**Product:** a low, flat transport robot that carries loads on a closed deck and finds its own way indoors.

**Who needs it and why**
- Teaching labs and small workshops that move crates, fixtures and test rigs between rooms.
- They order from our catalogue and have one technician with hand tools.

**Load and duty**
- Payload 200 kg, centre of gravity within 100 mm of the deck's middle and up to 400 mm above it.
- 1.2 m/s forward; 8 hours on a charge at 150 W average.
- Ramps of 3 degrees; floors up to 5 mm out of level under any one wheel.

**Size and mass**
- At most 1,050 x 700 x 310 mm over everything; load surface no higher than 280 mm.
- Turns on the spot within a 1.2 m circle.
- At most 95 kg empty.

**People**
- Stops by itself for a person in its path, ahead or astern.
- Emergency stop within reach from either side.
- Can be pushed by hand with a dead battery.

**Must fit our existing dock**
- 48 V, 10 A; two sprung contacts, 10 mm wide, 57 and 79 mm above the floor.
- Dock head up to 100 mm high, reaching 150 mm from its upright.
- The robot may park 50 mm off to either side.

**Environment and service**
- Dry, dusty indoor floors.
- Battery exchanged with the robot on the floor; nothing lifted by hand above 18 kg.

**Volume and cost**
- 200 a year.
- Catalogue price about €18,000; unit cost €9,000.
- We are a small sheet-metal and machine shop. All dedicated tooling together must stay under €8,000, and two people do the assembly.

# The design

## What 200 kg on a ramp asks

I estimate the robot at 75 kg, but size the drive for 85 kg, so 285 kg laden.

- **Climbing 3 degrees at 0.3 m/s²:** 146 N slope + 86 N acceleration + about 42 N rolling = 274 N, or 274 × 0.0825 / 2 = 11.3 N m per wheel.
- **Speed:** 1.2 m/s on a 165 mm wheel is 139 rpm.
- **Energy:** 150 W for 8 h is 1,200 Wh.
- **Deck:** 1,960 N, up to 100 mm off the middle.

## Where the wheels go

| Question | Chosen | Alternative | Why it loses |
|---|---|---|---|
| Drive axle | Mid-length, a castor at each corner | 100 mm behind the nose | The tail corners sweep a 1.57 m circle; the limit is 1.2 m |
| Grip | Rocker carrying drive wheel and front castor | Drive wheels pressed down by springs alone | At friction 0.4 the ramp needs 274 / 0.4 = 685 N on them, leaving about 150 N of an empty 85 kg robot on four castors |
| Uneven floor | Rockers | Six wheels on a rigid frame | A 5 mm hollow can leave a drive wheel hanging |
| Skin | Bent and rolled sheet | Moulded or pressed shells | Large tools break the €8,000 limit |
| Access | Whole deck lifts off | Hatch in the deck | It interrupts the load surface and its beams |

## Rockers that turn payload into grip

Each rocker pivots 219 mm ahead of the axle. With the front castor trailing, its wheel stands 310 mm ahead of the axle, so 91 / 310 = 29% of the pin load reaches the drive wheel. Grip therefore grows with payload.

A spring over each axle keeps the wheel down when an uneven floor unloads the pin. It has 3 mm wire, 25 mm mean diameter and 10.5 coils, which gives 5.03 N/mm. Fitted at 55 mm from 103 mm free, it presses with 241 N.

Rubber buffers end the swing at 2.0 degrees up and 2.1 down. I estimate that the 3 degree ramp asks about 1.8.

The rocker is an 8 mm steel plate. Ribs beside the pivot boss and behind the castor pad stiffen it against side loads.

## Drive power in the width between the wheels

| Per wheel | Needed | Available |
|---|---|---|
| Torque | 11.3 N m | 1.27 × 20 × 0.92 = 23 N m rated; current limited to 30 peak |
| Motor speed | 139 × 20 = 2,780 rpm | 3,000 rpm |
| Reducer | 30 N m peak | 40 N m |
| Bearing | about 0.6 kN radial, plus an estimated 0.8 kN from a sideways skid | 14.3 kN static |

Motor, reducer and wheel lie in line. The wheel's dish surrounds the hub bearing, so the bearing stands close to the tyre's middle.

A rigid joint from reducer to axle would make their bearings fight over alignment. An Oldham coupling passes the torque and lets the shafts sit slightly off each other. Its bronze disc bears about 31 MPa at the 30 N m peak.

Spring-applied brakes hold the motors. At 0.9 N m they brake each wheel with 0.9 × 20 / 0.92 = 19.6 N m, as the gears' friction helps them, and the ramp asks 146 × 0.0825 / 2 = 6 N m. Brakes of 1.5 N m would reach 33 N m, enough to tip a tall load forward. The drives are set to brake with at most 20 N m. One handle on the rear panel lifts both through a Bowden cable, without power.

## Fitting everything under a 250 mm deck

The battery sets the height. It stands 42 mm above the floor and is 150 mm high. Another 22 mm leads to the deck's frame, then come 30 mm of tube and 6 mm of plate: 250 mm.

The base plate and two upright rails, all 4 mm steel, are the backbone of the lower frame. The deck has its own tube frame and stands on four posts. Its pointed pins enter the posts' countersunk caps from up to 7 mm aside. Caps and pads are machined after welding, so any lid fits any chassis.

## Seeing people without missing the dock

The front scanner looks out of a 50 mm high slot round the nose. The rear one hangs from a shelf and scans at 126 mm, above the 100 mm dock head. Its lowest point is at 113 mm. If the floor is 5 mm low under the rear castors, the scanner sinks by 5 × 705 / 514 = 7 mm, so a gap of 5 mm would not do.

The charging strips stand 46 mm off the panel, 7 mm beyond the stop buttons. They are 140 mm long to take the parking error. A soft bumper with a ribbon switch backs up the front scanner.

Both scanners, the stop buttons and the bumper feed a two-channel relay. It stops the drives; a stop button or the bumper also makes it cut two contactors in series.

## Materials for 200 a year

| Pieces | Material | Process | What it asks of the shape |
|---|---|---|---|
| Base plate, rails, towers, rockers | Mild steel S235 | Laser, some bent; welded | Flat blanks; accurate bores cut after welding |
| Posts, beams, cross members | S235 square tube | Sawn, drilled | Square ends; a vent where welds close both |
| Covers, their brackets, electronics tray | Aluminium 5052-H32 | Laser, brake, rolls | Constant 2 mm sheet, large rolled corners |
| Deck | Aluminium 6061-T6 | Routed | Rebate and outline from one side |
| Axles, pins, coupling hubs | Steel C45 | Turned, milled | Round forms with simple slots |
| Coupling discs | Phosphor bronze | Turned, milled | Two crossed guides |
| Tyres; bumper | TPU; EPDM | Moulded | The only moulds I need |
| Camera bezel, charge plinth | PA12 | Powder printed | Hollow forms without tools |

Motors, reducers, castors, battery, drives, scanners, computer and switches are bought. The 48 V, 30 Ah battery suits the dock's nominal voltage and its 10 A; the dock's charging voltage, less the diode's drop, has yet to be checked against the cells.

## Cables that survive the swing

Most power leads run outside the left rail, most signal leads outside the right. The rails' windows that leads pass are edged. Motor cables hang free between their plugs, since the motors move with the rockers. The nose has service loops. No lead goes to the lid.

## Building and opening it

1. Weld, machine and coat the lower frame.
2. Fit the electronics tray, drives and battery tray.
3. Slide in each drive module with its spring held short by a fitting screw, and bolt its pivot blocks.
4. Fit the castors, the nose, then the side, corner and rear covers.
5. Lower in the battery and clamp it; set the lid on its posts and tighten four set screws.

For service the set screws are backed out from the standing robot, the lid lifts off, and the battery comes up by its straps.

## Check against the brief

| Target | Verdict |
|---|---|
| 200 kg, 100 mm off, 400 mm up | To be tested. If the wheels braked with the drives' peak of 30 N m, I estimate that the rear castors would lift at 415 mm, a thin margin. Drives and brakes therefore stop with at most 0.5 × 970 × 0.0825 / 2 = 20 N m per wheel, which the stopping distances below assume. As the deck lies 170 mm above the rockers' pins, the castors then lift at (415 + 170) × 30 / 20 − 170, or about 700 mm. The strength of deck beams and rockers isn't shown, and has to be worked out with the load at its worst place |
| 1.2 m/s; 3 degree ramp | Met on speed on the level and on rated torque, with ramps held to about 0.7 m/s; to be tested on grip and on the rockers' swing, where 2.0 degrees against about 1.8 is a thin margin |
| 5 mm uneven floor | To be tested; I estimate at least 260 N on the worst drive wheel at rest, and 210 N while it pulls backward |
| 8 h at 150 W | 48 × 30 / 150 = 9.6 h nominal; to be tested |
| 1,050 x 700 x 310 mm | Met as drawn: 932 x 612 x 274, with bumper, rear shelf and antenna. To be checked with the new scanners, which stand out at the corners and have 44 mm left on each side |
| Deck at 280 mm or lower | Met: 250 |
| 1.2 m turning circle | Met as drawn: about 1.0 m. The new scanners widen it, by how much is still to be worked out |
| 95 kg | To be weighed: 75 to 85 kg estimated |
| Stops for people | Missed as yet: the small scanners fall short of performance level d, and the room and price of those that must replace them have to be worked out. The stopping distance is to be tested. At friction 0.5, with about 970 N on the drive wheels, 1.2 m/s takes 0.42 m on the level, and I estimate up to 0.82 m down the ramp, plus 0.18 m of delay; the field reaches 1.3 m. Astern, 0.3 m/s takes about 0.03 m on the level plus 0.05 m of delay, within a field of 0.25 m |
| Emergency stop from either side | Met, by stooping: one button at each rear corner, 176 mm above the floor |
| Pushed by hand when dead | The brakes lift without power; the push needed to turn the gears is to be tested |
| Dock | Met on parking error, (140 − 10) / 2 = 65 mm against 50, and on contact heights on a level floor, 57 and 79 mm. On a floor 5 mm out the strips can sink by about 7 mm, more than half their own 12 mm height, so that height has to be worked out with the dock's contacts. The rear scanner clears a 100 mm dock head by 13 mm, of which a floor 5 mm out can use up about 7. The scanner that replaces it must stay as high; docking and charging to be tested |
| Battery exchange, 18 kg | Met: battery 14 kg, lid about 14 kg |
| Dry, dusty floors | To be tested: the fan has a washable filter and the hub bearings are sealed, but the base plate has open air slots |
| 200 a year, two assemblers | To be tested on a first batch |
| Price, unit cost and tooling | Not costed. Bent covers, sawn tube, printed small parts and only two moulded pieces serve it. A priced parts list is needed before release, with moulds and welding jigs set against the €8,000 |

These weak spots remain:

- The flanks between the scanners' views are unwatched, and the small scanners have a lower safety level than full-size ones. A risk assessment must settle where the robot may run. Scanners of performance level d, which ISO 3691-4 asks for detecting people, must replace them at two diagonally opposite corners, where they also watch the flanks; their room and price have to be worked out.
- Slippery ramps need a lower speed, about 0.7 m/s. The robot can't tell which ramps are slippery, and feels a ramp only once it is on it. The technician therefore marks every ramp on its map, and its control slows down to that limit before each one and holds it there. A ramp left unmarked is taken too fast. Even then I estimate that a stop down a ramp at friction 0.4 takes 0.41 m plus 0.10 m of delay, and the field for 0.7 m/s reaches only 0.55 m. That leaves 0.04 m for the scanner's measuring error, so this field must be lengthened, then tested.
- A 5 mm lip from rest needs friction of about 0.5, so on poorer floors it is taken rolling.
- About 36 kg on the nose's edge can lift the empty robot's rear castors; the frame then settles on its nose stops. The risk assessment must settle whether that can pinch a foot, and the manual must forbid loading over the nose.
- The covers' lower screws are reached only from below, and their edges are brushed by hand. The robot is far over the 18 kg for lifting by hand, so a jack and its lifting points must still be chosen.

The model that follows doesn't yet have the new scanners, and the robot can't be released to run among people before it does.

design.py (build123d, millimetres) builds the pieces and their assembly, and ends with product, the parts list, where each made piece names the folder of its shop programs. Its other words: bodies: what moves as one, the first standing still; joins: how the copies of a body hold; joints: a tree, each at 0 in the pose drawn; holds_by: the pair that keeps a setting, or hand, or load; stops: copies that meet at the end of a range; couples: gears, screws, belts and cables; rolls: how it runs on the floor; springs: their two ends; cables: drawn only; order: each copy with the way it comes from, and how far; show: about six seconds of the product at work; along: threaded on before the wire is fixed; carries: the load of its use; yearly: how many are made in a year; spec: the ratings, loads, sizes and flows of such a product; drives: what moves each axis; tools: tool points with their payload; unit: two parts of one bought reducer or screw. Part 1 of 4:

FILE: design.py
"""Flat autonomous transport robot. The nose points to -y, its left side to +x; the origin lies on the floor between the drive wheels."""
import math

from build123d import *


# Body
WIDTH, LENGTH, HEIGHT, CORNER = 590, 860, 250, 110
SIDE, END = WIDTH / 2, LENGTH / 2
SKIRT = 34  # lower edge of the covers
SHEET = 2  # covers, brackets and trays, and their inner bend radius
SEAM = 0.25  # each cover stops this far from the line of its seam
SEAM_SLANT = 40  # of the seam between side cover and corner cover, from upright
CHAMFER_FOOT = 226
SIDE_CHAMFER, SIDE_CHAMFER_DEEP, SIDE_FACET = 216, 24, 20  # half length, depth, length of the facet at each end
REAR_CHAMFER, REAR_CHAMFER_DEEP, REAR_FACET = 116, 34, 35
SLOT_LOW, SLOT_HIGH, LINER = 144, 194, 3  # lidar slot, and the plates that line it
SLOT_END, SLOT_UNDER = -SIDE_CHAMFER - SEAM, SLOT_LOW - LINER

# Deck
DECK_T, EDGING_T = 6, 2
EDGING_W, EDGING_NECK, EDGING_GAP = 16, 5, 0.2  # round the corners, along the chamfers, to the deck's field
DECK_INSET, DECK_NOTCH_INSET = 5, 3  # of the plate under the edging
DECK_NOTCH_R = 5.5  # the cutter rounds the inner corners of the notches
DECK_UNDER = HEIGHT - DECK_T
LID_GAP, LID_SEAM = 2, 1.5  # the lid bears on its four posts alone: it clears covers and frame by this much, and its band the side covers
COVER_TOP = HEIGHT - EDGING_T - LID_GAP

# Light strip
LIGHT_Z, LIGHT_BAR, LIGHT_H, LIGHT_R = 201, 160, 10, 1
LIGHT_DASHES = [(90.5, 13, 10), (103, 4.5, 9), (112, 4.5, 8), (121, 4.5, 6.5)]  # middle, length, height; the same at both ends
LENS_L, LENS_W, LENS_T, LENS_PLAY = 256, 16, 2, 0.3  # behind the cover
LIGHT_POSTS, LIGHT_POST_H = (-135, 135), 8
LIGHT_BOARD_L, LIGHT_BOARD_W, LIGHT_PLUG = 300, 18, 144.5

# Bumper
BUMPER_LOW, BUMPER_H, BUMPER_PROUD, BUMPER_R, BUMPER_TIP_R = 37, 14, 11, 6, 3
BUMPER_END = CORNER - END + 6
BUMPER_Z = BUMPER_LOW + BUMPER_H / 2
RIBBON_W, RIBBON_T, RIBBON_LEAD = 7, 3, -72  # switch under the rubber, and where its lead leaves
BUMPER_WALL, BUMPER_RIB, RIBBON_GAP = 2.5, 2.5, 0.5  # the rib stands off the switch by this gap

# Lidar, camera and antenna
LIDAR_Y, LIDAR_RIM, LIDAR_SEAM, LIDAR_D, LIDAR_RIM_D = -396, 147, 162, 40, 46  # it stands in the slot's floor, in a black rim
LIDAR_FOOT, LIDAR_TOP, LIDAR_TOP_D = 111, 191, 45  # it scans at 178
LIDAR_BASE, LIDAR_BASE_H, LIDAR_SCREWS, LIDAR_SOCKETS, LIDAR_SOCKET_Z = 50, 29, 40, (-10, 10), 10  # sockets for supply and fields, and for data
RECESS_W, RECESS_H, RECESS_DEEP, RECESS_Z = 71, 33, 25, 68
BEZEL_WALL, BEZEL_FLANGE, BEZEL_W, BEZEL_STUDS = 2.5, 3, 124, (-52, 52)
CAMERA_W, CAMERA_H, CAMERA_DEEP, CAMERA_SCREWS = 66, 24, 16, (-22.5, 22.5)
CAMERA_WINDOW, WINDOW_LIP = (54, 18), 1.5  # a raised frame runs round it
CAMERA_FRONT = RECESS_DEEP + BEZEL_WALL + 0.5 - END  # clear of the bezel
CAMERA_BRACKET_H = CAMERA_FRONT + END + CAMERA_DEEP - SHEET - BEZEL_FLANGE
ANTENNA_X, ANTENNA_D, ANTENNA_L, ANTENNA_KNEE, ANTENNA_LEAN = -68, 7, 34, 9, 24  # rod above the knee, leaning back from upright

# Cover fixings
BRACKET_W, BRACKET_UP, BRACKET_HOLE_AT, HOOK_HOLE_AT, BRACKET_RIM = 24, 20, 16, 44, 8
BRACKET_HOLE = 5.4  # takes an M4 clinch nut; on an M4 screw it leaves 0.7 each way to set the seams
STUD_HOLE, STUD_FLANGE, STUD_FLANGE_T = 7, 1.5, 1  # an ISO 13918 stud's flange is d + 1.5 across and 0.7 to 1.4 high; that of an M4 floats 0.75 each way in the hole
FLANGE_W, FLANGE_LIP = 26, 11  # bottom flange of the brake-bent covers, and what is left of it beside the wheel
NOSE_FEET, NOSE_TOPS, NOSE_SIDES = 100, 150, -270  # brackets at these x on the front, and at this y on the sides
BAND_TOPS, BAND_SIDES = 90, -305
SIDE_SCREWS, SIDE_HOOKS = (-195, -105, 95), (-198, 150)
CORNER_SCREWS, CORNER_HOOK, CORNER_REAR, CORNER_REAR_HOOK = (130, 290), 255, 168, 134
PANEL_SCREWS, PANEL_HOOK = (-70, 70), 96
LIDAR_STUDS = (-46, 46)
SHIM_D, SHIM_T = 14, 2  # the foot flange sets a cover's height; under each hook a shim is peeled to fill the gap, from 0 to 4
GRIP_FROM, GRIP_ARC, GRIP_H, KEY_HOLE = 52, 36, 22, 11  # finger notch under each rear corner of the lid, in degrees round the corner; way in for the key of a lid screw

# Rear face
DEVICE_HOLE, DEVICE_KEYWAY, DEVICE_KEYWAY_TO, DEVICE_DEEP = 22.3, 3.2, 24.1, 47  # IEC 60947-5-1 cut-out, keyed against turning
RETURN_W, RETURN_LOW, RETURN_HIGH = 12, 100, 214  # the panel's side edges are bent in
STOP_X, STOP_Z, ROW_Z = 164, 176, 117  # a stop button at each corner, clear of the dock
CORNER_ROW_Z = 222  # over the stop buttons, and beside the dock: reset on the left, data socket on the right
REAR_LIDAR, SHELF_T, SHELF_UP, SHELF_SCREWS, SHELF_SCREW_AT, PLUG_HOLE = (-60, END + 34, 193), 3, 29, (-16, 16), 20, 16  # a second lidar hangs from a shelf, and scans at 126, over plinth and dock; its lowest point, at 113, clears the dock even with the rear castors 5 low
RELEASE_X, RELEASE_Z, RELEASE_DEEP, RELEASE_BLOCK, RELEASE_STROKE = 96, 172, 35, 26, 14  # handle that lifts both brakes
MAIN_SWITCH_X, MAIN_SWITCH_Z, MAIN_SWITCH_BODY = 56, 200, 46  # above the rear lidar's window, like all else that would shade its view along the rear face
CHARGE_SOCKET_X, POWER_X = 30, -10  # close beside that lidar, where the body ends its view anyway
FAN, FAN_T, FAN_GUARD_T, FAN_PITCH, FAN_Z = 60, 25, 1.5, 50, 169
FILTER_T, FILTER_BASE = 9, 2
CHARGE_Z, STRIP_L, STRIP_W, STRIP_T, STRIP_APART, STRIP_SCREWS = 68, 140, 12, 6, 22, (-55, 55)
INSULATOR_L, INSULATOR_W, INSULATOR_T, INSULATOR_POCKET, INSULATOR_SCREWS = 180, 50, 10, 5, (164, 34)
PLINTH_H, PLINTH_WALL, PLINTH_BOSS = 35, 3, 12  # brings the strips out 46, which is 7 beyond the stop buttons
LEAD_WINDOW = (30, 36)  # for the strips' leads, in the panel and the tail member
EYE_X, EYE_T, EYE_OFF, EYE_H, EYE_WINDOW = 30, 1.7, 8, 14, (22, 10.6)  # ring terminal on the back of each strip, and its way through the insulator

# Frame
PLATE, TUBE, TUBE_WALL, TUBE_R = 4, 30, 2, 3
BASE_Z, BASE_INSET = SKIRT + SHEET, 7
FLOOR = BASE_Z + PLATE  # top of the base plate
RAIL_X, RAIL_END, RAIL_LOW, RAIL_HIGH = 120, 397, SLOT_UNDER - 1, 205  # inner face, half length, top under the slot floor, top behind it
RAIL_OUT = RAIL_X + PLATE
BEAM_X, BEAM_END, BEAM_Z = 200, 390, DECK_UNDER - TUBE  # deck beams, and their underside
RIBS, DECK_STUDS, BEAM_HOLE, BEAM_NUT_WAY = (-335, -150, 130, 325), (-370, -120, 100, 260), 9, 16
FRONT_POST, REAR_POST, BRIDGE_L, FRONT_MEMBER_L, NOSE_MEMBER = -199, 372, 510, 560, (404, 40, 10)
BRIDGE_Z, FRONT_MEMBER_Z, NOSE_MEMBER_Z, HEAVY_WALL = BEAM_Z - LID_GAP - TUBE, RAIL_LOW - TUBE, RAIL_LOW - NOSE_MEMBER[2] - 1, 3  # undersides; the front member has the heavy wall
POST_TOP, CAP_H, CAP_HOLE, CAP_MOUTH, LID_SCREW_Z = 176, 24, 13, 18, 184  # a pointed pin of the lid drops into each post's cap, and a set screw enters its neck
LID_PIN_D, LID_PIN_HEAD, LID_PIN_L, LID_PIN_NECK, LID_PIN_NECK_W, LID_PIN_POINT, LID_PIN_POINT_L = 12, 24, 32, 9, 8.4, 4, 9
LID_PAD_T, LID_PIN_SPIGOT, LID_PIN_SPIGOT_L, LID_PAD_WAY = 10, 12.05, 9, 18  # each pin is pressed into a pad; pads and caps are faced and bored after welding, to 0.1
LEDGE_T, COVER_RAIL_W, GUARD_W, GUARD_FRONT, GUARD_REAR = 3, 18, 56, -90, 90  # the covers hang on ledges; over the wheel the side one widens to a mudguard
REAR_LEDGE_W, TAIL_LOW, TAIL_HIGH, TAIL_LEG = 21, 44, 92, 47
MOTOR_WINDOW, MOTOR_WINDOW_R, BATTERY_LEAD_Z, BUSHING_HOLE = (78, 138), 18, 156, 25
RAIL_WINDOWS = [(-250, -204, 65, 100, 8), (-178, -128, 60, 114, 8), (-80, -54, 60, 90, 8), (58, 122, 60, 185, 8), (310, 385, 112, 192, 8)]  # from y, to y, from z, to z, corner radius
TRIM_T, TRIM_LEG, CLINCH_HOLE = 1, 3, 8.7  # edging of the windows that leads pass; hole for an M6 clinch nut

# Castors
CASTOR_X, CASTOR_Y, FRONT_CASTOR_Y, CASTOR_H, CASTOR_D, CASTOR_TRAIL = 200, 320, -335, 100, 75, 25
CASTOR_PLATE, CASTOR_PLATE_T, CASTOR_BOLTS, CASTOR_HEAD, CASTOR_FORK, CASTOR_TREAD = 80, 8, 60, 64, 13, 20
CASTOR_WELL, TOWER_W, TOWER_HALF = 144, 121, RAIL_END - CASTOR_Y

# Drive wheels
WHEEL_D, WHEEL_W, TRACK, TYRE_R, TYRE_CROWN = 165, 50, 510, 3, 0.4
AXLE_Z, WHEEL_IN, WHEEL_OUT = WHEEL_D / 2, (TRACK - WHEEL_W) / 2, (TRACK + WHEEL_W) / 2
RIM_D, RIM_WALL, WEB_T, HUB_D, HUB_BORE = 149, 6, 10, 32, 20
RIM_GROOVES, RIM_GROOVE_W, RIM_GROOVE_DEEP = (TRACK / 2 - 10, TRACK / 2 + 10), 5, 1.5  # they key the tyre
WHEEL_NOTCH_X, WHEEL_NOTCH_Y = 202, 82

# Hub and drive, as distances from the robot's middle
ARM_IN, ARM_T = 208, 8
ARM_OUT, ARM_X = ARM_IN + ARM_T, ARM_IN + ARM_T / 2
SPIGOT, SPIGOT_L, FRAME_SIZE, FRAME_PCD, SHAFT_D, SHAFT_L = 50, 3, 60, 70, 14, 30  # the 60 mm servo flange
SHAFT_AT = ARM_IN + SPIGOT_L + 1  # shoulder of the reducer's shaft
BEARING_BORE, BEARING_D, BEARING_W = 25, 52, 20.6  # 3205, with two rows
HUB_AT = ARM_OUT + 38
BEARING_AT = HUB_AT - BEARING_W
OLDHAM_D, OLDHAM_BORE, OLDHAM_SLEEVE, OLDHAM_HUB_L = 42, 26, 25, 17.5  # the coupling between reducer and axle floats inside the housing
TONGUE_W, TONGUE_L, TANG_W, TANG_L = 27, 7, 10, 5  # the hub's tongue slides in the disc, and the disc's tang, at right angles, in the axle
DISC_WEB, DISC_SLOT, DISC_GAP, SLIDE_PLAY = 5.2, 6.5, 0.4, 0.04  # depth of its slot, end play on each face, and play that comes off tongue and tang
DISC_AT = SHAFT_AT + TONGUE_L + DISC_GAP  # floor of its slot
HOUSING_D, HOUSING_FLANGE, HOUSING_FLANGE_T, HOUSING_PCD, HOUSING_LIP, HOUSING_PILOT = 60, 94, 8, 80, 44, 3.5
HOUSING_GROOVE, HOUSING_GROOVE_W, HOUSING_END = 55, 2.15, HUB_AT + 7  # DIN 472
COLLAR_D, COLLAR_L, AXLE_BORE, AXLE_BORE_L, AXLE_THREAD_L, AXLE_END = 31, 1, 20, 14, 18, WHEEL_OUT - 0.5
WHEEL_KEY, WHEEL_KEY_L, WHEEL_KEY_SUNK, WHEEL_KEY_PROUD, WHEEL_KEY_AT = 6, 20, 3.5, 2.8, HUB_AT + 13  # DIN 6885
SHAFT_KEY, SHAFT_KEY_L, SHAFT_KEY_SUNK, SHAFT_KEY_PROUD, SHAFT_KEY_AT = 5, 16, 3, 2.3, ARM_IN + 16
END_WASHER_D, END_WASHER_T = 32, 3
HOUSING_SPIGOT, AXLE_SEAT, AXLE_NOSE = SPIGOT - 0.03, BEARING_BORE + 0.01, HUB_BORE - 0.02  # f7, k6, g6
AXLE_START, AXLE_STEP = DISC_AT + DISC_WEB + DISC_GAP, HUB_AT - 0.5
RATIO, REDUCER_L, MOTOR_L, BRAKE_L, ENCODER_L, MOTOR_FLANGE_T = 20, 84, 74, 26, 18, 8
MOTOR_AT = ARM_IN - REDUCER_L
CLAMP_HUB_D, CLAMP_SCREW_OFF, CLAMP_SCREW_AT, CLAMP_SCREW_SEAT = 36, 11.5, MOTOR_AT + 11, 4  # grips the motor's shaft
MOTOR_PLUGS, MOTOR_PLUG_Z, MOTOR_PLUG_L = (62, 43, 13), 37, 28  # power, brake, encoder; above the axis
LEVER_AT, LEVER_T, LEVER_BOW, LEVER_EYE, LEVER_PIN, LEVER_SWING = 31.5, 5, 67, 49.5, 4, 8  # hand release of the brake

# Suspension: on each side a rocker carries the drive wheel behind its pivot and the front castor ahead of it
PIVOT_LEAD = 20  # of the pins, ahead of the front posts: so the body's weight keeps the rear castors down against the wheel springs
PIVOT_Y, PIVOT_Z = FRONT_POST - PIVOT_LEAD, 80
PIN_D, PIN_PLAY, PIN_GROOVE, PIN_GROOVE_W, PIN_TIP, PIN_EDGE = 16, 0.04, 15.2, 1.1, 3, 0.8  # DIN 471
BOSS_D, BOSS_L, BOSS_X, BUSH_D, BUSH_L, BUSH_FLANGE, BUSH_FLANGE_T = 32, 70, 220, 22, 16, 28, 3
BLOCK_W, BLOCK_T, BLOCK_PIN_Z, BLOCK_BEYOND, BLOCK_THREAD_L, BLOCK_HOLE_L = TUBE + PIVOT_LEAD, 15, FRONT_MEMBER_Z - PIVOT_Z, 18, 15, 17.5
BLOCK_OFF = BOSS_L / 2 + BUSH_FLANGE_T + 0.2 + BLOCK_T / 2  # from the boss's middle to each block's
SCREW_WAY = 14  # the heads of the blocks' screws pass through
PIN_L = 2 * (BLOCK_OFF + BLOCK_T / 2 + PIN_GROOVE_W + PIN_TIP)
ARM_HUB_R, ARM_LOW, ARM_WAIST, ARM_KNEE, ARM_CREST, ARM_R = 48, 54, 104, -259, 124, 6  # heights of its lower edge and under the front member; y of its knee; height over the castor
ARM_RIB_L, ARM_RIB_W, CASTOR_PAD = 48, 24, 84
NECK_RIB_Y, NECK_RIB_Z = FRONT_CASTOR_Y + CASTOR_PAD / 2, CASTOR_H + PLATE - ARM_T / 2  # two ribs butt on the castor pad, flush with its top, and are welded to it from above
PAD_L, PAD_IN, PAD_OUT, PAD_Z, BUMP_D, BUMP_H, BUMP_STUD = 32, 13, 14, 154, 25, 20, 6  # the pad over the axle, in and out from the web; its buffer meets the bridge
SPRING_X, SPRING_D, SPRING_WIRE, SPRING_COILS, SPRING_FREE = 182, 28, 3, 10.5, 103  # beside the buffer; long and soft, so that it presses the wheel down all through the swing
SPRING_BRACKET_Z, SPRING_BRACKET_W, SPRING_BRACKET_RIM, SPRING_BRACKET_NOTCH = 123, 36, 15, (8, 14)  # its top; the notch clears the tapped hole of the upper housing screw
SEAT_T, SEAT_SPIGOT, SEAT_SPIGOT_L, SEAT_PILOT, SEAT_PILOT_L, SEAT_HOLE, SEAT_THREAD = 2, 21, 6, 12, 3, 12.5, 6  # seat under the spring, and cap on it
SPRING_FOOT, SPRING_TOP = SPRING_BRACKET_Z + SEAT_T, BRIDGE_Z - SEAT_T
SPRING_FITTED = SPRING_TOP - SPRING_FOOT
NOSE_STOP_X, NOSE_STOP_D, NOSE_STOP_H, NOSE_STOP_STUD = 182, 40, 20, 10  # hangs under the nose member, over the castor
PAYLOAD, LOAD_OFF_CENTRE = 200, 100  # kg; its centre of gravity stays within this of the deck's middle, and 400 above the deck at most

# Battery and electrics
BATTERY_W, BATTERY_L, BATTERY_H, BATTERY_FRONT = 210, 290, 150, 58
BATTERY_PLUG, BATTERY_DATA = (60, BATTERY_FRONT - 22, BATTERY_LEAD_Z), (-32, BATTERY_FRONT - 10, 176)  # mouths of its sockets
BATTERY_Z, BATTERY_REAR = FLOOR + SHEET, BATTERY_FRONT + BATTERY_L
CRADLE_W, CRADLE_H, CRADLE_STOP, CRADLE_SCREWS, CLAMP_SCREWS = 216, 26, 120, [(-82, 47), (82, 47)], [(-25, 370), (25, 370)]
CRADLE_WINDOW = (140, 200)
CLAMP_W, CLAMP_FOOT, CLAMP_H, CLAMP_SET = 110, 31, 50, 1.5
STRAP, STRAP_X = (22, 130, 8), 60  # the pack's two carrying straps
FOAM = (100, 20, 22.3)  # under two ribs of the deck; 30 thick, and drawn as the pack squeezes it
MOUNT_D, MOUNT_H, MOUNTS = 15, 15, [(x, y) for x in (-96, 96) for y in (-363, -65)]
TRAY_W, TRAY_FRONT, TRAY_REAR, TRAY_H, TRAY_Z = 226, -372, -45, 14, FLOOR + MOUNT_H
TRAY_TOP = TRAY_Z + SHEET
COMPUTER, COMPUTER_AT, COMPUTER_SCREWS = (150, 110, 42), (0, -307), (130, 90)
CONVERTER, CONVERTER_AT, CONVERTER_SCREWS = (74, 70, 30), (42, -87), (60, 56)
IMU, IMU_AT, IMU_SCREWS = (40, 40, 16), (-40, -85), (30, 30)
BOARD, BOARD_T, BOARD_SCREWS, BOARD_HOLE, STANDOFF_L = (96, 76), 1.6, (86, 66), 3.2, 10
POWER_BOARD_AT, CONTROL_BOARD_AT, BOARD_Z = (54, -167), (-54, -167), TRAY_Z + STANDOFF_L
POWER_PLUGS = {"supply": (-24, 11), "safety": (-36, 25), "control": (-39, -23), "computer": (6, -30)}
CONTROL_PLUGS = {"supply": (39, -23), "computer": (28, -31), "left light": (39, -4), "dock": (39, 9), "charge": (34, 32), "battery": (22, 32), "imu": (8, 32), "drives": (-8, 32),
                 "safety": (-36, 18), "right light": (-36, 10), "button": (-36, 2), "fan": (-36, -6)}
DRIVE, DRIVE_Y, DRIVE_Z, DRIVE_SCREWS = (120, 76, 34), -118, 166, (100, 60)
CONTACTOR_D, CONTACTOR_H, CONTACTOR_SCREWS, CONTACTOR_Z, CONTACTOR_YS, CHARGE_CONTACTOR_Y = 40, 48, 54, 166, (-95, -141), 278
TERMINAL_D, TERMINAL_H, TERMINAL_APART, EAR_T = 8, 9, 20, 4
CASE, CASE_Y, CASE_Z, CASE_SCREWS = (76, 76, 45), 185, 92, 92  # fuse block on the left rail, safety relay on the right
SPEAKER, SPEAKER_H, SPEAKER_AT, SPEAKER_SCREWS = 40, 22, (-152, -60), 32
SADDLE, SADDLE_WALL, SADDLE_YS, SADDLE_Z = (54, 10, 40), 2, (-48, 48, 250), 157  # they keep the leads inboard of the bump pads
RESISTOR, RESISTOR_SCREWS, RESISTOR_AT = (48, 66, 26), (37, 35), (166, -148)  # precharge on the left, braking on the right; the base plate cools them
DIODE, DIODE_SCREWS, DIODE_PITCH, DIODE_AT = (38, 25, 12), 30, 13, (212, 205)  # SOT-227
COUPLING, COUPLING_SCREWS, COUPLING_H, COUPLING_AT = 16, 28, 26, (-146, -408)  # for the bumper's lead

EDGE = 0.5  # lead-in chamfer of turned pieces
UP, DOWN, LEFT, RIGHT, BACK, FRONT = (0, 0, 1), (0, 0, -1), (1, 0, 0), (-1, 0, 0), (0, 1, 0), (0, -1, 0)
SIDES, NAMES = (1, -1), ("left", "right")
ON = (Align.CENTER, Align.CENTER, Align.MIN)
UNDER = (Align.CENTER, Align.CENTER, Align.MAX)
CLEAR = {3: 3.4, 4: 4.5, 5: 5.5, 6: 6.6, 8: 9}  # clearance holes
PITCH = {3: 0.5, 4: 0.7, 5: 0.8, 6: 1, 8: 1.25}


def at(origin, z=UP, x=None):
    """A place whose z, and x if it matters, point as given."""
    return Location(Plane(origin, x_dir=x or (BACK if abs(z[0]) > 0.9 else LEFT), z_dir=z))


def grid(pitch, centre=(0, 0)):
    """The four corners of a hole pattern."""
    return [(centre[0] + i * pitch[0] / 2, centre[1] + j * pitch[1] / 2) for i in SIDES for j in SIDES]


def ring(diameter, start):
    """Four places on a bolt circle."""
    return [(diameter / 2 * math.cos(math.radians(a)), diameter / 2 * math.sin(math.radians(a))) for a in range(start, start + 360, 90)]


# Brackets inside the covers: x and y on the inner face, and the way inward
WALL_X, WALL_Y = SIDE - SHEET, END - SHEET
NOSE_FOOT_SPOTS = [(s * NOSE_FEET, -WALL_Y, BACK) for s in SIDES] + [(s * WALL_X, NOSE_SIDES, (-s, 0, 0)) for s in SIDES]
NOSE_TOP_SPOTS = [(s * NOSE_TOPS, -WALL_Y, BACK) for s in SIDES] + NOSE_FOOT_SPOTS[2:]
BAND_TOP_SPOTS = [(s * BAND_TOPS, -WALL_Y, BACK) for s in SIDES] + [(s * WALL_X, BAND_SIDES, (-s, 0, 0)) for s in SIDES]
CORNER_FOOT_SPOTS = [spot for s in SIDES for spot in [(s * WALL_X, y, (-s, 0, 0)) for y in CORNER_SCREWS] + [(s * CORNER_REAR, WALL_Y, FRONT)]]
SIDE_HOOK_SPOTS = [(s * WALL_X, y, (-s, 0, 0)) for s in SIDES for y in (*SIDE_HOOKS, CORNER_HOOK)]
REAR_HOOK_SPOTS = [(s * x, WALL_Y, FRONT) for s in SIDES for x in (CORNER_REAR_HOOK, PANEL_HOOK)]


def eyes(spots, reach=BRACKET_HOLE_AT):
    """Where the holes of these brackets lie in plan."""
    return [(x + way[0] * reach, y + way[1] * reach) for x, y, way in spots]


COVER_SCREWS = eyes(NOSE_FOOT_SPOTS) + [(s * (WALL_X - BRACKET_HOLE_AT), y) for s in SIDES for y in SIDE_SCREWS]
COVER_SCREWS += eyes(CORNER_FOOT_SPOTS) + [(x, WALL_Y - BRACKET_HOLE_AT) for x in PANEL_SCREWS]
CASTORS = [(s * CASTOR_X, y) for s in SIDES for y in (CASTOR_Y, FRONT_CASTOR_Y)]
POSTS = [(s * BEAM_X, y) for y in (FRONT_POST, REAR_POST) for s in SIDES]
CONTACTORS = (*CONTACTOR_YS, CHARGE_CONTACTOR_Y)
RAIL_STUDS = [(y, CONTACTOR_Z + k * CONTACTOR_SCREWS / 2) for y in CONTACTORS for k in SIDES]
RAIL_TAPS = [(CASE_Y + k * CASE_SCREWS / 2, CASE_Z) for k in SIDES] + [(y, SADDLE_Z) for y in SADDLE_YS]
RESISTOR_SPOTS = [(s * RESISTOR_AT[0], RESISTOR_AT[1]) for s in SIDES]
RESISTOR_TAPS = [spot for centre in RESISTOR_SPOTS for spot in grid(RESISTOR_SCREWS, centre)[::3]]
DIODE_TAPS = [(DIODE_AT[0] + k * DIODE_SCREWS / 2, DIODE_AT[1]) for k in SIDES]
COUPLING_TAPS = [(COUPLING_AT[0] + k * COUPLING_SCREWS / 2, COUPLING_AT[1]) for k in SIDES]
SHELF_HOLES = [(REAR_LIDAR[0] + x, REAR_LIDAR[2] + SHELF_SCREW_AT) for x in SHELF_SCREWS]
LEAD_WINDOW_AT = (EYE_X + EYE_OFF, CHARGE_Z)
BLOCKS = [(s * (BOSS_X + k * BLOCK_OFF), FRONT_POST) for s in SIDES for k in SIDES]
REAR_SLOPE = math.atan2(COVER_TOP - CHAMFER_FOOT, REAR_CHAMFER_DEEP)
ANTENNA_PLANE = Plane((ANTENNA_X, END - REAR_CHAMFER_DEEP / 2, (CHAMFER_FOOT + COVER_TOP) / 2), x_dir=LEFT, z_dir=(0, math.sin(REAR_SLOPE), math.cos(REAR_SLOPE)))
PANEL_PLANE = Plane((0, END, 0), x_dir=LEFT, z_dir=FRONT)  # x across, y up, z into the robot


# Shapes that several pieces share

def sheet_section(line, t=SHEET, r=SHEET):
    """The section of bent sheet that lies to the left of a line of corners, with the inner radius r at each."""
    points = [Vector(*p) for p in line]
    lefts = [Vector(0, 0, 1).cross(b - a).normalized() for a, b in zip(points, points[1:])]
    pairs = list(zip(lefts[:1] + lefts, lefts + lefts[-1:]))
    other = [p + (a + b) * (t / (1 + a.dot(b))) for p, (a, b) in zip(points, pairs)]
    with BuildSketch() as section:
        Polygon(*points, *other[::-1], align=None)
        for p, q, (a, b) in list(zip(points, other, pairs))[1:-1]:
            outer, inner = (p, q) if a.cross(b).Z > 0 else (q, p)
            fillet(section.vertices().sort_by_distance(outer)[0], r + t)
            fillet(section.vertices().sort_by_distance(inner)[0], r)
    return section.sketch


def facet(foot, way, out, length, deep):
    """The triangular ear that ends a chamfer, folded in from a wall whose outer face looks along out.
    Gives the ear with its bend, and the prism that takes the wall's corner away for it."""
    foot, way, out = Vector(foot), Vector(way), Vector(out)
    rise = Vector(0, 0, COVER_TOP - CHAMFER_FOOT)
    crease, tip = way * length + rise, rise - out * deep
    along = crease.normalized()
    reach = tip - along * tip.dot(along)
    across = (reach - out * reach.dot(out)).normalized()
    angle = math.atan2(-reach.dot(out), reach.dot(across))
    setback = 2 * SHEET * math.tan(angle / 2)
    centre, share = foot - across * setback - out * 2 * SHEET, setback / reach.length
    starts = (-setback * along.Z / across.Z, crease.length + setback * across.Z / along.Z)
    ends = (tip.dot(along) * share, crease.length + (tip.dot(along) - crease.length) * share)

    def point(f, end, radius):
        return centre + along * (starts[end] + (ends[end] - starts[end]) * f) + (out * math.cos(f * angle) + across * math.sin(f * angle)) * radius

    start = Face(Wire.make_polygon([centre + along * u + out * r for u, r in ((-10, SHEET), (60, SHEET), (60, 2 * SHEET), (-10, 2 * SHEET))]))
    bend = Solid.revolve(start, math.degrees(angle), Axis(centre, out.cross(across)))
    ribs = [Wire.make_polygon([point(f / 4, end, r * SHEET) for end, r in ((0, 0.5), (1, 0.5), (1, 2.5), (0, 2.5))]) for f in range(-1, 6)]
    ear = Solid.extrude(Face(Wire.make_polygon([point(1, 0, 2 * SHEET), point(1, 1, 2 * SHEET), foot + tip])), point(1, 0, SHEET) - point(1, 0, 2 * SHEET))
    low, high = (point(0, end, 3 * SHEET) for end in (0, 1))
    corner = Solid.extrude(Face(Wire.make_polygon([low - along, high + along, high + along + across * 40, low - along + across * 40])), out * -3 * SHEET)
    return [*(bend & Solid.make_loft(ribs)).solids(), ear], corner


def side_facet(side, end):
    return facet((side * SIDE, end * (SIDE_CHAMFER + SEAM), CHAMFER_FOOT), (0, end, 0), (side, 0, 0), SIDE_FACET, SIDE_CHAMFER_DEEP)


def slanted_seam(gap):
    """Points (y, z) down the seam between side cover and corner cover; it stands upright at both ends."""
    top, toe = CHAMFER_FOOT - 4, SKIRT + 8
    foot = SIDE_CHAMFER - (top - toe) * math.tan(math.radians(SEAM_SLANT))
    return [(SIDE_CHAMFER + gap, HEIGHT), (SIDE_CHAMFER + gap, top - gap), (foot + gap, toe - gap), (foot + gap, 0)]


def deck_outline(inset, neck):
    """The body in plan, drawn in by inset, with the notches of its three chamfers widened by neck."""
    with BuildSketch() as plan:
        RectangleRounded(WIDTH - 2 * inset, LENGTH - 2 * inset, CORNER - inset)
        sides = [(turn, SIDE, SIDE_CHAMFER, SIDE_FACET, SIDE_CHAMFER_DEEP) for turn in (90, -90)]
        for turn, edge, half, run, deep in sides + [(0, END, REAR_CHAMFER, REAR_FACET, REAR_CHAMFER_DEEP)]:
            floor, half = edge - deep - neck, half + neck * math.tan(math.atan2(deep, run) / 2)
            with Locations(Rotation(0, 0, turn)):
                Polygon((-half, floor), (half, floor), (half + 2 * run, floor + 2 * deep), (-half - 2 * run, floor + 2 * deep), align=None, mode=Mode.SUBTRACT)
        corners = [v for v in plan.vertices() if abs(v.X) < SIDE - CORNER - 1 or abs(v.Y) < END - CORNER - 1]
        inner = [v for v in corners if abs(v.X) < SIDE - inset - 1 and abs(v.Y) < END - inset - 1]
        fillet(inner, DECK_NOTCH_R if neck else 1)
    return plan.sketch


def nose_outline(rear):
    """The nose in plan, back to y = rear."""
    with BuildSketch() as plan:
        RectangleRounded(WIDTH, LENGTH, CORNER)
        with Locations((0, rear)):
            Rectangle(2 * WIDTH, LENGTH, align=(Align.CENTER, Align.MIN), mode=Mode.SUBTRACT)
    return plan.sketch


def nose_wall():
    return sheet_section([(-SIDE, SLOT_END), (-SIDE, -END), (SIDE, -END), (SIDE, SLOT_END)], r=CORNER - SHEET)


def light_windows(play=0.0):
    with BuildSketch() as windows:
        RectangleRounded(LIGHT_BAR - 2 * play, LIGHT_H - 2 * play, LIGHT_R)
        for middle, length, height in LIGHT_DASHES:
            with Locations((-middle, 0), (middle, 0)):
                RectangleRounded(length - 2 * play, height - 2 * play, LIGHT_R)
    return windows.sketch


def device_hole():
    with BuildSketch() as hole:
        Circle(DEVICE_HOLE / 2)
        Rectangle(DEVICE_KEYWAY, DEVICE_KEYWAY_TO - DEVICE_HOLE / 2, align=(Align.CENTER, Align.MIN))
    return hole.sketch


def round_the_nose(section, reach):
    """A section (out from the nose cover, height) led round the nose and its corners, back to y = reach."""
    x, y = SIDE - CORNER, CORNER - END
    with BuildPart() as strip:
        with BuildSketch(Plane((x, -END, 0), x_dir=FRONT, z_dir=RIGHT)) as front:
            add(section)
        extrude(front.sketch, amount=x)
        revolve(front.sketch, Axis((x, y, 0), UP), 90)
        if reach > y:
            with BuildSketch(Plane((SIDE, y, 0), x_dir=LEFT, z_dir=FRONT)) as side:
                add(section)
            extrude(side.sketch, amount=y - reach)
        mirror(about=Plane.YZ)
    return strip.part


# Skin
# Cut edges that a hand meets are broken 0.3 before coating: milled on deck, slot floor, slot roof and base plate, brushed on the covers

def make_deck():
    with BuildPart() as deck:
        with BuildSketch(Plane.XY.offset(DECK_UNDER)):
            add(deck_outline(DECK_INSET, DECK_NOTCH_INSET))
        extrude(amount=DECK_T - EDGING_T)
        with BuildSketch(Plane.XY.offset(HEIGHT)):  # the field that carries the load
            add(deck_outline(EDGING_W + EDGING_GAP, EDGING_NECK + EDGING_GAP))
        extrude(amount=-EDGING_T)
    return deck.part


def make_deck_edging():
    """Guards the deck's edge and covers the joint to the covers."""
    with BuildPart() as edging:
        with BuildSketch(Plane.XY.offset(HEIGHT)):
            add(deck_outline(0, 0))
            add(deck_outline(EDGING_W, EDGING_NECK), mode=Mode.SUBTRACT)
        extrude(amount=-EDGING_T)
    return edging.part


def make_nose_cover():
    with BuildPart() as cover:
        with BuildSketch(Plane.XY.offset(SKIRT)):
            add(nose_wall())
        extrude(amount=SLOT_UNDER - SKIRT)
        with BuildSketch(Plane.XZ.offset(END)):
            with Locations((0, RECESS_Z)):
                RectangleRounded(RECESS_W, RECESS_H, 1)
            with Locations((RIBBON_LEAD, BUMPER_Z)):  # the bumper's lead is potted in it
                Circle(2.5)
        extrude(amount=-SHEET, mode=Mode.SUBTRACT)
    return cover.part


def make_nose_band():
    with BuildPart() as band:
        with BuildSketch(Plane.XY.offset(SLOT_HIGH + LINER)):
            add(nose_wall())
        extrude(amount=COVER_TOP - SLOT_HIGH - LINER)
        for side in SIDES:
            ear, corner = side_facet(side, -1)
            add(corner, mode=Mode.SUBTRACT)
            add(ear)
    return band.part


def make_slot_floor():
    """The floor of the lidar slot, with its back wall bent up from it."""
    with BuildPart() as floor:
        with BuildSketch(Plane.YZ):
            add(sheet_section([(-END, SLOT_UNDER), (SLOT_END, SLOT_UNDER), (SLOT_END, SLOT_HIGH - LID_GAP)], LINER, LINER))
        extrude(amount=SIDE, both=True)
        with BuildSketch():
            add(nose_outline(0))
        extrude(amount=HEIGHT, mode=Mode.INTERSECT)
        with Locations((0, LIDAR_Y, SLOT_LOW)):
            Hole(LIDAR_RIM_D / 2 + 0.5, LINER)
        with Locations(*[at((s * BEAM_X, SLOT_END, LID_SCREW_Z), FRONT) for s in SIDES]):  # the lid's front screws are reached along the slot
            Cylinder(KEY_HOLE / 2, LINER, align=ON, mode=Mode.SUBTRACT)
    return floor.part


def make_slot_roof():
    with BuildPart() as roof:
        with BuildSketch(Plane.XY.offset(SLOT_HIGH)):
            add(nose_outline(SLOT_END))
            with Locations(*eyes(NOSE_TOP_SPOTS)):
                Circle(CLEAR[4] / 2, mode=Mode.SUBTRACT)
        extrude(amount=LINER)
    return roof.part


def make_left_side_cover():
    with BuildPart() as cover:
        with BuildSketch(Plane.XZ):
            add(sheet_section([(SIDE - FLANGE_W, SKIRT), (SIDE, SKIRT), (SIDE, CHAMFER_FOOT), (SIDE - SIDE_CHAMFER_DEEP, COVER_TOP)]))
        extrude(amount=SIDE_CHAMFER - SEAM, both=True)
        with BuildSketch(Plane.YZ):
            Polygon(*slanted_seam(-SEAM), (END, 0), (END, HEIGHT), align=None)
            with Locations((SLOT_END + LID_SEAM, SLOT_HIGH - LID_GAP)):  # the lid's band passes here
                Rectangle(2 * LID_SEAM, HEIGHT, align=(Align.MAX, Align.MIN))
            with Locations((0, LIGHT_Z)):
                add(light_windows())
        extrude(amount=SIDE, mode=Mode.SUBTRACT)
        with BuildSketch(Plane.XY.offset(SKIRT)):
            with Locations((SIDE - FLANGE_W, 0)):  # the flange runs on to a screw behind the wheel, which keeps the cover off the tyre
                RectangleRounded(FLANGE_W - 2 * SHEET - 0.5, SIDE_SCREWS[-1] + 10, 3, align=(Align.MIN, Align.MIN))
        extrude(amount=SHEET)
        with BuildSketch(Plane.XY.offset(SKIRT)):
            with Locations((SIDE - FLANGE_LIP, 0)):  # it gives way to the wheel
                RectangleRounded(2 * FLANGE_W, 2 * WHEEL_NOTCH_Y, 4, align=(Align.MAX, Align.CENTER))
            with Locations(*[(WALL_X - BRACKET_HOLE_AT, y) for y in SIDE_SCREWS]):
                Circle(BRACKET_HOLE / 2)
        extrude(amount=SHEET, mode=Mode.SUBTRACT)
    return cover.part


def make_right_side_cover():
    left = make_left_side_cover()
    with BuildPart() as cover:
        mirror(left, Plane.YZ)
    return cover.part


def make_left_corner_cover():
    centre = Vector(SIDE - CORNER, END - CORNER, 0)
    key = Vector(0, 1, 0).rotate(Axis.Z, -math.degrees(math.asin((BEAM_X - centre.X) / CORNER)))
    with BuildPart() as cover:
        with BuildSketch(Plane.XY.offset(SKIRT)):
            add(sheet_section([(SIDE, 0), (SIDE, END), (REAR_CHAMFER + SEAM, END)], r=CORNER - SHEET))
        extrude(amount=COVER_TOP - SKIRT)
        with BuildSketch(Plane.YZ):
            Polygon(*slanted_seam(SEAM)[::-1], (0, HEIGHT), (0, 0), align=None)
        extrude(amount=SIDE, mode=Mode.SUBTRACT)
        for ear, corner in (side_facet(1, 1), facet((REAR_CHAMFER + SEAM, END, CHAMFER_FOOT), LEFT, BACK, REAR_FACET, REAR_CHAMFER_DEEP)):
            add(corner, mode=Mode.SUBTRACT)
            add(ear)
        with BuildSketch(PANEL_PLANE):  # stop button, and reset button or data socket
            with Locations((STOP_X, STOP_Z), (STOP_X, CORNER_ROW_Z)):
                add(device_hole())
        extrude(amount=SHEET, mode=Mode.SUBTRACT)
        with BuildSketch(Plane.XZ.rotated((0, 0, GRIP_FROM)).move(Location(centre))):  # finger notch
            with Locations((CORNER, COVER_TOP)):
                Rectangle(4 * SHEET, 2 * GRIP_H)
        revolve(axis=Axis(centre, UP), revolution_arc=GRIP_ARC, mode=Mode.SUBTRACT)
        with Locations(at(centre + key * CORNER + Vector(0, 0, LID_SCREW_Z), tuple(key), UP)):  # way in to the lid's rear screw
            Cylinder(KEY_HOLE / 2, 4 * SHEET, mode=Mode.SUBTRACT)
    return cover.part


def make_right_corner_cover():
    left = make_left_corner_cover()
    with BuildPart() as cover:
        mirror(left, Plane.YZ)
    return cover.part

def make_rear_panel():
    """Carries the switches, the charge socket, the charging strips and the rear lidar."""
    edge = REAR_CHAMFER - SEAM
    with BuildPart() as panel:
        with BuildSketch(Plane.YZ):
            add(sheet_section([(END - FLANGE_W, SKIRT), (END, SKIRT), (END, CHAMFER_FOOT), (END - REAR_CHAMFER_DEEP, COVER_TOP)]))
        extrude(amount=edge)
        with BuildSketch(PANEL_PLANE):  # relief for the bent edge
            with Locations((edge, (RETURN_LOW + RETURN_HIGH) / 2)):
                Rectangle(6 * SHEET, RETURN_HIGH - RETURN_LOW + 2 * SHEET)
        extrude(amount=SHEET, mode=Mode.SUBTRACT)
        with BuildSketch(Plane.XY.offset(RETURN_LOW)):
            add(sheet_section([(edge, END - RETURN_W), (edge, END), (edge - 4 * SHEET, END)]))
        extrude(amount=RETURN_HIGH - RETURN_LOW)
        mirror(about=Plane.YZ)
        with BuildSketch(PANEL_PLANE):
            with Locations((RELEASE_X, RELEASE_Z), (MAIN_SWITCH_X, MAIN_SWITCH_Z), *[(x, ROW_Z) for x in (CHARGE_SOCKET_X, POWER_X)]):
                add(device_hole())
            with Locations(*grid((FAN_PITCH, FAN_PITCH), (0, FAN_Z)), *grid(INSULATOR_SCREWS, (0, CHARGE_Z)), *SHELF_HOLES):
                Circle(CLEAR[4] / 2)
            with Locations(*[(REAR_LIDAR[0] + x, REAR_LIDAR[2] - LIDAR_SOCKET_Z) for x in LIDAR_SOCKETS]):  # the rear lidar's plugs reach through
                Circle(PLUG_HOLE / 2)
            for row in range(-3, 4):  # air inlet
                with Locations((0, FAN_Z + 7 * row)):
                    SlotOverall(round(2 * math.sqrt((FAN / 2 - 3) ** 2 - (7 * row) ** 2)), 4)
            with Locations(LEAD_WINDOW_AT):
                RectangleRounded(*LEAD_WINDOW, 5)
        extrude(amount=SHEET, mode=Mode.SUBTRACT)
        with Locations(*[(x, WALL_Y - BRACKET_HOLE_AT, SKIRT) for x in PANEL_SCREWS]):
            Cylinder(BRACKET_HOLE / 2, SHEET, align=ON, mode=Mode.SUBTRACT)
        with Locations(ANTENNA_PLANE):
            Cylinder(3.25, SHEET, align=UNDER, mode=Mode.SUBTRACT)  # SMA bulkhead
    return panel.part


def strip_section(deep, high, radius=0):
    with BuildSketch() as section:
        with Locations((0, BUMPER_Z)):
            Rectangle(deep, high, align=(Align.MIN, Align.CENTER))
        if radius:
            fillet(section.vertices().group_by(Axis.X)[-1], radius)
    return section.sketch


def bumper_hollow():
    with BuildSketch() as hollow:
        add(strip_section(BUMPER_PROUD - BUMPER_WALL, BUMPER_H - 2 * BUMPER_WALL, BUMPER_R - BUMPER_WALL))
        with Locations((RIBBON_T + RIBBON_GAP, BUMPER_Z)):
            Rectangle(BUMPER_PROUD, BUMPER_RIB, align=(Align.MIN, Align.CENTER), mode=Mode.SUBTRACT)
    return round_the_nose(hollow.sketch, CORNER - END)


def make_bumper():
    """A soft hollow arch with closed ends; a touch of about 30 N presses its rib onto the ribbon switch."""
    whole, hollow = round_the_nose(strip_section(BUMPER_PROUD, BUMPER_H, BUMPER_R), BUMPER_END), bumper_hollow()
    with BuildPart() as bumper:
        add(whole)
        tips = bumper.edges().group_by(Axis.Y)[-1]
        fillet([e for e in tips if abs(e.center().X) > SIDE + 1], BUMPER_TIP_R)
        add(hollow, mode=Mode.SUBTRACT)
    return bumper.part


def make_light_lens():
    with BuildPart() as lens:
        with BuildSketch():
            RectangleRounded(LENS_L, LENS_W, 2)
        extrude(amount=-LENS_T)
        with BuildSketch():  # pads that fill the cover's windows
            add(light_windows(LENS_PLAY))
        extrude(amount=SHEET)
    return lens.part


def make_camera_bezel():
    """Lines the recess in the nose; z runs into the robot from the cover's inner face."""
    deep = RECESS_DEEP - SHEET
    with BuildPart() as bezel:
        with BuildSketch():
            RectangleRounded(BEZEL_W, RECESS_H + 2 * BEZEL_WALL, 4)
            with Locations(*[(x, 0) for x in BEZEL_STUDS]):
                Circle(CLEAR[4] / 2, mode=Mode.SUBTRACT)
        extrude(amount=BEZEL_FLANGE)
        with BuildSketch():
            RectangleRounded(RECESS_W + 2 * BEZEL_WALL, RECESS_H + 2 * BEZEL_WALL, 1 + BEZEL_WALL)
        extrude(amount=deep + BEZEL_WALL)
        with BuildSketch():
            RectangleRounded(RECESS_W, RECESS_H, 1)
        extrude(amount=deep, mode=Mode.SUBTRACT)
        with BuildSketch(Plane.XY.offset(deep)):
            RectangleRounded(*[size + 2 * WINDOW_LIP for size in CAMERA_WINDOW], 1 + WINDOW_LIP)
        extrude(amount=-WINDOW_LIP)
        with BuildSketch(Plane.XY.offset(deep - WINDOW_LIP)):
            RectangleRounded(*CAMERA_WINDOW, 1)
        extrude(amount=WINDOW_LIP + BEZEL_WALL, mode=Mode.SUBTRACT)
        with Locations(*[(x, 0, 0) for x in BEZEL_STUDS]):  # room for the studs' weld flanges
            Cylinder(STUD_HOLE / 2, 1.6, align=ON, mode=Mode.SUBTRACT)
    return bezel.part


def make_tyre():
    """Polyurethane, moulded into the grooves and knurl of the hub's rim, and slightly crowned; z runs outward from the robot's middle."""
    edge = WHEEL_D / 2 - TYRE_CROWN
    with BuildPart() as tyre:
        with BuildSketch(Plane.XZ) as section:
            with BuildLine():
                Polyline((edge, WHEEL_IN), (RIM_D / 2, WHEEL_IN), (RIM_D / 2, WHEEL_OUT), (edge, WHEEL_OUT))
                ThreePointArc((edge, WHEEL_OUT), (WHEEL_D / 2, TRACK / 2), (edge, WHEEL_IN))
            make_face()
            fillet(section.vertices().group_by(Axis.X)[-1], TYRE_R)
            with Locations(*[(RIM_D / 2, z) for z in RIM_GROOVES]):
                Rectangle(2 * RIM_GROOVE_DEEP, RIM_GROOVE_W)
        revolve(axis=Axis.Z)
    return tyre.part


def make_lidar_head():
    """The scanner's window, which flares upward; z = 0 is the scanner's foot."""
    with BuildPart() as head:
        with Locations((0, 0, LIDAR_RIM - LIDAR_FOOT)):
            Cylinder(LIDAR_D / 2, LIDAR_SEAM - LIDAR_RIM, align=ON)
        chamfer(head.edges().group_by(Axis.Z)[-1], 0.8)
        with Locations((0, 0, LIDAR_SEAM - LIDAR_FOOT)):
            Cone(LIDAR_D / 2 - 0.5, LIDAR_TOP_D / 2, LIDAR_TOP - LIDAR_SEAM, align=ON)
        fillet(head.edges().group_by(Axis.Z)[-1], 2)
    return head.part


def make_antenna():
    with BuildPart() as antenna:
        Cylinder(ANTENNA_D / 2 + 1, ANTENNA_KNEE - 3, align=ON)  # SMA coupling nut
        Cylinder(ANTENNA_D / 2 - 0.5, ANTENNA_KNEE, align=ON)
        with Locations(Location((0, 0, ANTENNA_KNEE - 2), (math.degrees(REAR_SLOPE) - ANTENNA_LEAN, 0, 0))):
            Cylinder(ANTENNA_D / 2, ANTENNA_L, align=ON)
        fillet(antenna.edges().filter_by(GeomType.CIRCLE).sort_by(Axis.Z)[-1], ANTENNA_D / 2 - 0.5)
        Cylinder(6.35 / 2, 5, align=ON, mode=Mode.SUBTRACT)
    return antenna.part


# Brackets

def angle_bracket(reach, hole):
    """One leg lies on the cover at y = 0; the other reaches in along y, on z = 0, with its hole at reach."""
    with BuildPart() as bracket:
        with BuildSketch(Plane.YZ):
            add(sheet_section([(0, BRACKET_UP), (0, 0), (reach + BRACKET_RIM, 0)]))
        extrude(amount=BRACKET_W / 2, both=True)
        fillet(bracket.edges().filter_by(Axis.Z).group_by(Axis.Y)[-1], 3)
        with Locations((0, reach, SHEET)):
            Hole(hole / 2, SHEET)
    return bracket.part


def make_cover_bracket():
    return angle_bracket(BRACKET_HOLE_AT, BRACKET_HOLE)


def make_stud_bracket():
    return angle_bracket(BRACKET_HOLE_AT, STUD_HOLE)


def make_cover_hook():
    """Lies on a shim on a ledge of the frame, and is screwed down from above."""
    return angle_bracket(HOOK_HOLE_AT, BRACKET_HOLE)


def hat_bracket(span, high, wide, studs, slots):
    """Feet on z = 0, crown from z = high up, span wide inside; the sensor is centred in the slots."""
    foot = studs[1] + BRACKET_RIM + 2
    with BuildPart() as hat:
        with BuildSketch(Plane.XZ):
            add(sheet_section([(-foot, 0), (-span / 2, 0), (-span / 2, high), (span / 2, high), (span / 2, 0), (foot, 0)]))
        extrude(amount=wide / 2, both=True)
        with BuildSketch():
            with Locations(*[(x, 0) for x in studs]):
                Circle(STUD_HOLE / 2)
            with Locations(*slots):
                SlotOverall(CLEAR[3] + 2, CLEAR[3], rotation=90)
        extrude(amount=high + SHEET, mode=Mode.SUBTRACT)
    return hat.part


def make_lidar_bracket():
    """Hangs under the slot's floor, with the scanner standing in it."""
    return hat_bracket(LIDAR_BASE + 12, SLOT_UNDER - LIDAR_FOOT, LIDAR_BASE + 4, LIDAR_STUDS, grid((LIDAR_SCREWS, LIDAR_SCREWS)))


def make_lidar_shelf():
    """One leg lies on the rear panel at y = 0; the scanner hangs under the other, at z = 0."""
    reach = REAR_LIDAR[1] - END
    with BuildPart() as shelf:
        with BuildSketch(Plane.YZ):
            add(sheet_section([(0, SHELF_UP), (0, 0), (reach + LIDAR_BASE / 2 + 2, 0)], SHELF_T, SHELF_T))
        extrude(amount=LIDAR_BASE / 2 + 2, both=True)
        fillet(shelf.edges().filter_by(Axis.Z).group_by(Axis.Y)[-1], 7)
        with Locations(*[(x, y, SHELF_T) for x, y in grid((LIDAR_SCREWS, LIDAR_SCREWS), (0, reach))]):
            Hole(CLEAR[3] / 2, SHELF_T)
        with Locations(*[at((x, SHELF_T, SHELF_SCREW_AT), BACK) for x in SHELF_SCREWS]):
            Hole(BRACKET_HOLE / 2, SHELF_T)
    return shelf.part


def make_camera_bracket():
    return hat_bracket(RECESS_W + 9, CAMERA_BRACKET_H, CAMERA_H, BEZEL_STUDS, [(x, 0) for x in CAMERA_SCREWS])


# Frame

def make_base_plate():
    with BuildPart() as base:
        with BuildSketch(Plane.XY.offset(BASE_Z)):
            RectangleRounded(WIDTH - 2 * BASE_INSET, LENGTH - 2 * BASE_INSET, CORNER - BASE_INSET)
            with Locations(*CASTORS):
                Circle(CASTOR_WELL / 2, mode=Mode.SUBTRACT)
            with Locations(*[(s * SIDE, 0) for s in SIDES]):
                RectangleRounded(2 * (SIDE - WHEEL_NOTCH_X), 2 * WHEEL_NOTCH_Y, 6, mode=Mode.SUBTRACT)
            with Locations((0, COMPUTER_AT[1])):  # air outlet
                with GridLocations(62, 12, 2, 7):
                    SlotOverall(50, 5, mode=Mode.SUBTRACT)
            with Locations(SPEAKER_AT):
                with GridLocations(0, 9, 1, 3):
                    SlotOverall(22, 4.4, mode=Mode.SUBTRACT)
            m3 = grid((SPEAKER_SCREWS, SPEAKER_SCREWS), SPEAKER_AT) + COUPLING_TAPS
            for places, d in ((COVER_SCREWS + RESISTOR_TAPS + DIODE_TAPS, 4), (m3, 3), (CRADLE_SCREWS + CLAMP_SCREWS, CLINCH_HOLE), (MOUNTS, CLEAR[4])):
                with Locations(*places):
                    Circle(d / 2, mode=Mode.SUBTRACT)
        extrude(amount=PLATE)
    return base.part


def make_rail():
    """Stands on the base plate and bridges the motor; x runs along the robot, y up."""
    notch = TUBE + 0.4
    with BuildPart() as rail:
        with BuildSketch():
            Polygon((-RAIL_END, FLOOR), (RAIL_END, FLOOR), (RAIL_END, RAIL_HIGH), (FRONT_POST, RAIL_HIGH), (FRONT_POST, RAIL_LOW), (-RAIL_END, RAIL_LOW), align=None)
            with Locations((FRONT_POST, FRONT_MEMBER_Z), (0, BRIDGE_Z)):  # seats of the cross members
                Rectangle(notch, HEIGHT, align=(Align.CENTER, Align.MIN), mode=Mode.SUBTRACT)
            with Locations((FRONT_CASTOR_Y, NOSE_MEMBER_Z)):
                Rectangle(NOSE_MEMBER[1] + 0.4, HEIGHT, align=(Align.CENTER, Align.MIN), mode=Mode.SUBTRACT)
            RectangleRounded(MOTOR_WINDOW[0], 2 * MOTOR_WINDOW[1], MOTOR_WINDOW_R, mode=Mode.SUBTRACT)
            for y0, y1, z0, z1, r in RAIL_WINDOWS:
                with Locations(((y0 + y1) / 2, (z0 + z1) / 2)):
                    RectangleRounded(y1 - y0, z1 - z0, r, mode=Mode.SUBTRACT)
            for places, d in ((RAIL_TAPS + RAIL_STUDS, 4), (grid(DRIVE_SCREWS, (DRIVE_Y, DRIVE_Z)), CLEAR[4]), ([(0, BATTERY_LEAD_Z)], BUSHING_HOLE)):
                with Locations(*places):
                    Circle(d / 2, mode=Mode.SUBTRACT)
        extrude(amount=PLATE)
    return rail.part


def make_cover_rail():
    """Runs from post to post under the bridge; the side and corner covers hang on it, and it keeps the tyre's spray off the light board."""
    x, post_face = WALL_X - HOOK_HOLE_AT, BEAM_X + TUBE / 2
    with BuildPart() as rail:
        with BuildSketch() as plan:
            with Locations((x, FRONT_POST - TUBE / 2)):
                Rectangle(COVER_RAIL_W, REAR_POST - FRONT_POST + TUBE, align=(Align.CENTER, Align.MIN))
            with Locations((post_face, FRONT_POST), (post_face, REAR_POST)):
                Rectangle(x - post_face, TUBE, align=(Align.MIN, Align.CENTER))
            with Locations((WHEEL_IN, GUARD_FRONT)):
                Rectangle(GUARD_W, GUARD_REAR - GUARD_FRONT, align=(Align.MIN, Align.MIN))
            fillet([v for v in plan.vertices() if v.X > post_face + 1], 4)
            with Locations(*[(x, y) for y in (*SIDE_HOOKS, CORNER_HOOK)]):
                Circle(4 / 2, mode=Mode.SUBTRACT)
        extrude(amount=LEDGE_T)
    return rail.part


def make_rear_ledge():
    """Lies across a rail's end, for a hook of the rear panel and one of a corner cover."""
    apart = CORNER_REAR_HOOK - PANEL_HOOK
    with BuildPart() as ledge:
        with BuildSketch():
            RectangleRounded(apart + BRACKET_W, REAR_LEDGE_W, 3)
            with GridLocations(apart, 0, 2, 1):
                Circle(4 / 2, mode=Mode.SUBTRACT)
        extrude(amount=LEDGE_T)
    return ledge.part


def make_tail_member():
    """Joins the rails behind the rear panel, and takes the dock's push."""
    with BuildPart() as member:
        with BuildSketch(Plane.XY.offset(TAIL_LOW)):
            add(sheet_section([(RAIL_X, WALL_Y - TAIL_LEG), (RAIL_X, WALL_Y), (-RAIL_X, WALL_Y), (-RAIL_X, WALL_Y - TAIL_LEG)], PLATE, PLATE))
        extrude(amount=TAIL_HIGH - TAIL_LOW)
        with BuildSketch(PANEL_PLANE.offset(SHEET)):
            with Locations(*grid(INSULATOR_SCREWS, (0, CHARGE_Z))):
                Circle(BRACKET_HOLE / 2)
            with Locations(LEAD_WINDOW_AT):
                RectangleRounded(*LEAD_WINDOW, 5)
        extrude(amount=PLATE, mode=Mode.SUBTRACT)
    return member.part


def make_castor_tower():
    """The castor's axis is z; the edge at -x is welded to the rail."""
    with BuildPart() as tower:
        with BuildSketch(Plane.YZ.offset(RAIL_OUT - CASTOR_X)):
            add(sheet_section([(TOWER_HALF, FLOOR), (TOWER_HALF, CASTOR_H + PLATE), (-TOWER_HALF, CASTOR_H + PLATE), (-TOWER_HALF, FLOOR)], PLATE, PLATE))
        extrude(amount=TOWER_W)
        with Locations(*[(x, y, CASTOR_H + PLATE) for x, y in grid((CASTOR_BOLTS, CASTOR_BOLTS))]):  # for clinch studs
            Hole(8 / 2, PLATE)
    return tower.part


def tube(length, holes=(), wall=TUBE_WALL):
    """Square tube along x about its middle; holes (x, diameter, side) run along z, through the "top" or the "bottom" wall."""
    with BuildPart() as piece:
        with BuildSketch(Plane.YZ):
            RectangleRounded(TUBE, TUBE, wall + TUBE_R - TUBE_WALL)
            RectangleRounded(TUBE - 2 * wall, TUBE - 2 * wall, TUBE_R - TUBE_WALL, mode=Mode.SUBTRACT)
        extrude(amount=length / 2, both=True)
        for x, d, side in holes:
            with Locations((x, 0, 0)):
                Cylinder(d / 2, TUBE, align={"top": ON, "bottom": UNDER}[side], mode=Mode.SUBTRACT)
    return piece.part


def post(foot):
    return tube(POST_TOP - foot, [(0, 3.2, "bottom")])  # vent


def make_nose_member():
    """A flat bar across both rails, with a buffer under each end: a load beyond its limits sets the frame down on the front castors."""
    with BuildPart() as member:
        Box(*NOSE_MEMBER, align=ON)
        with Locations(*[(s * NOSE_STOP_X, 0, NOSE_MEMBER[2]) for s in SIDES]):
            Hole(8 / 2)
    return member.part


def make_cross_member():
    return tube(2 * BEAM_X - TUBE, [(0, 3.2, "bottom")])


def make_front_member():
    """Carries the front posts, and rests on the pivot blocks, whose screws go in through its upper wall."""
    return tube(FRONT_MEMBER_L, [hole for x, _ in BLOCKS for hole in ((x, 8.4, "bottom"), (x, SCREW_WAY, "top"))], HEAVY_WALL)


def make_bridge():
    """Spans the rails over the motors, bears on the wheels' springs, and ends their rise. The screw that fits a spring comes out through both its walls."""
    return tube(BRIDGE_L, [(s * SPRING_X, SEAT_HOLE, wall) for s in SIDES for wall in ("bottom", "top")])


def make_front_post():
    return post(RAIL_LOW)


def make_rear_post():
    return post(CASTOR_H + PLATE)
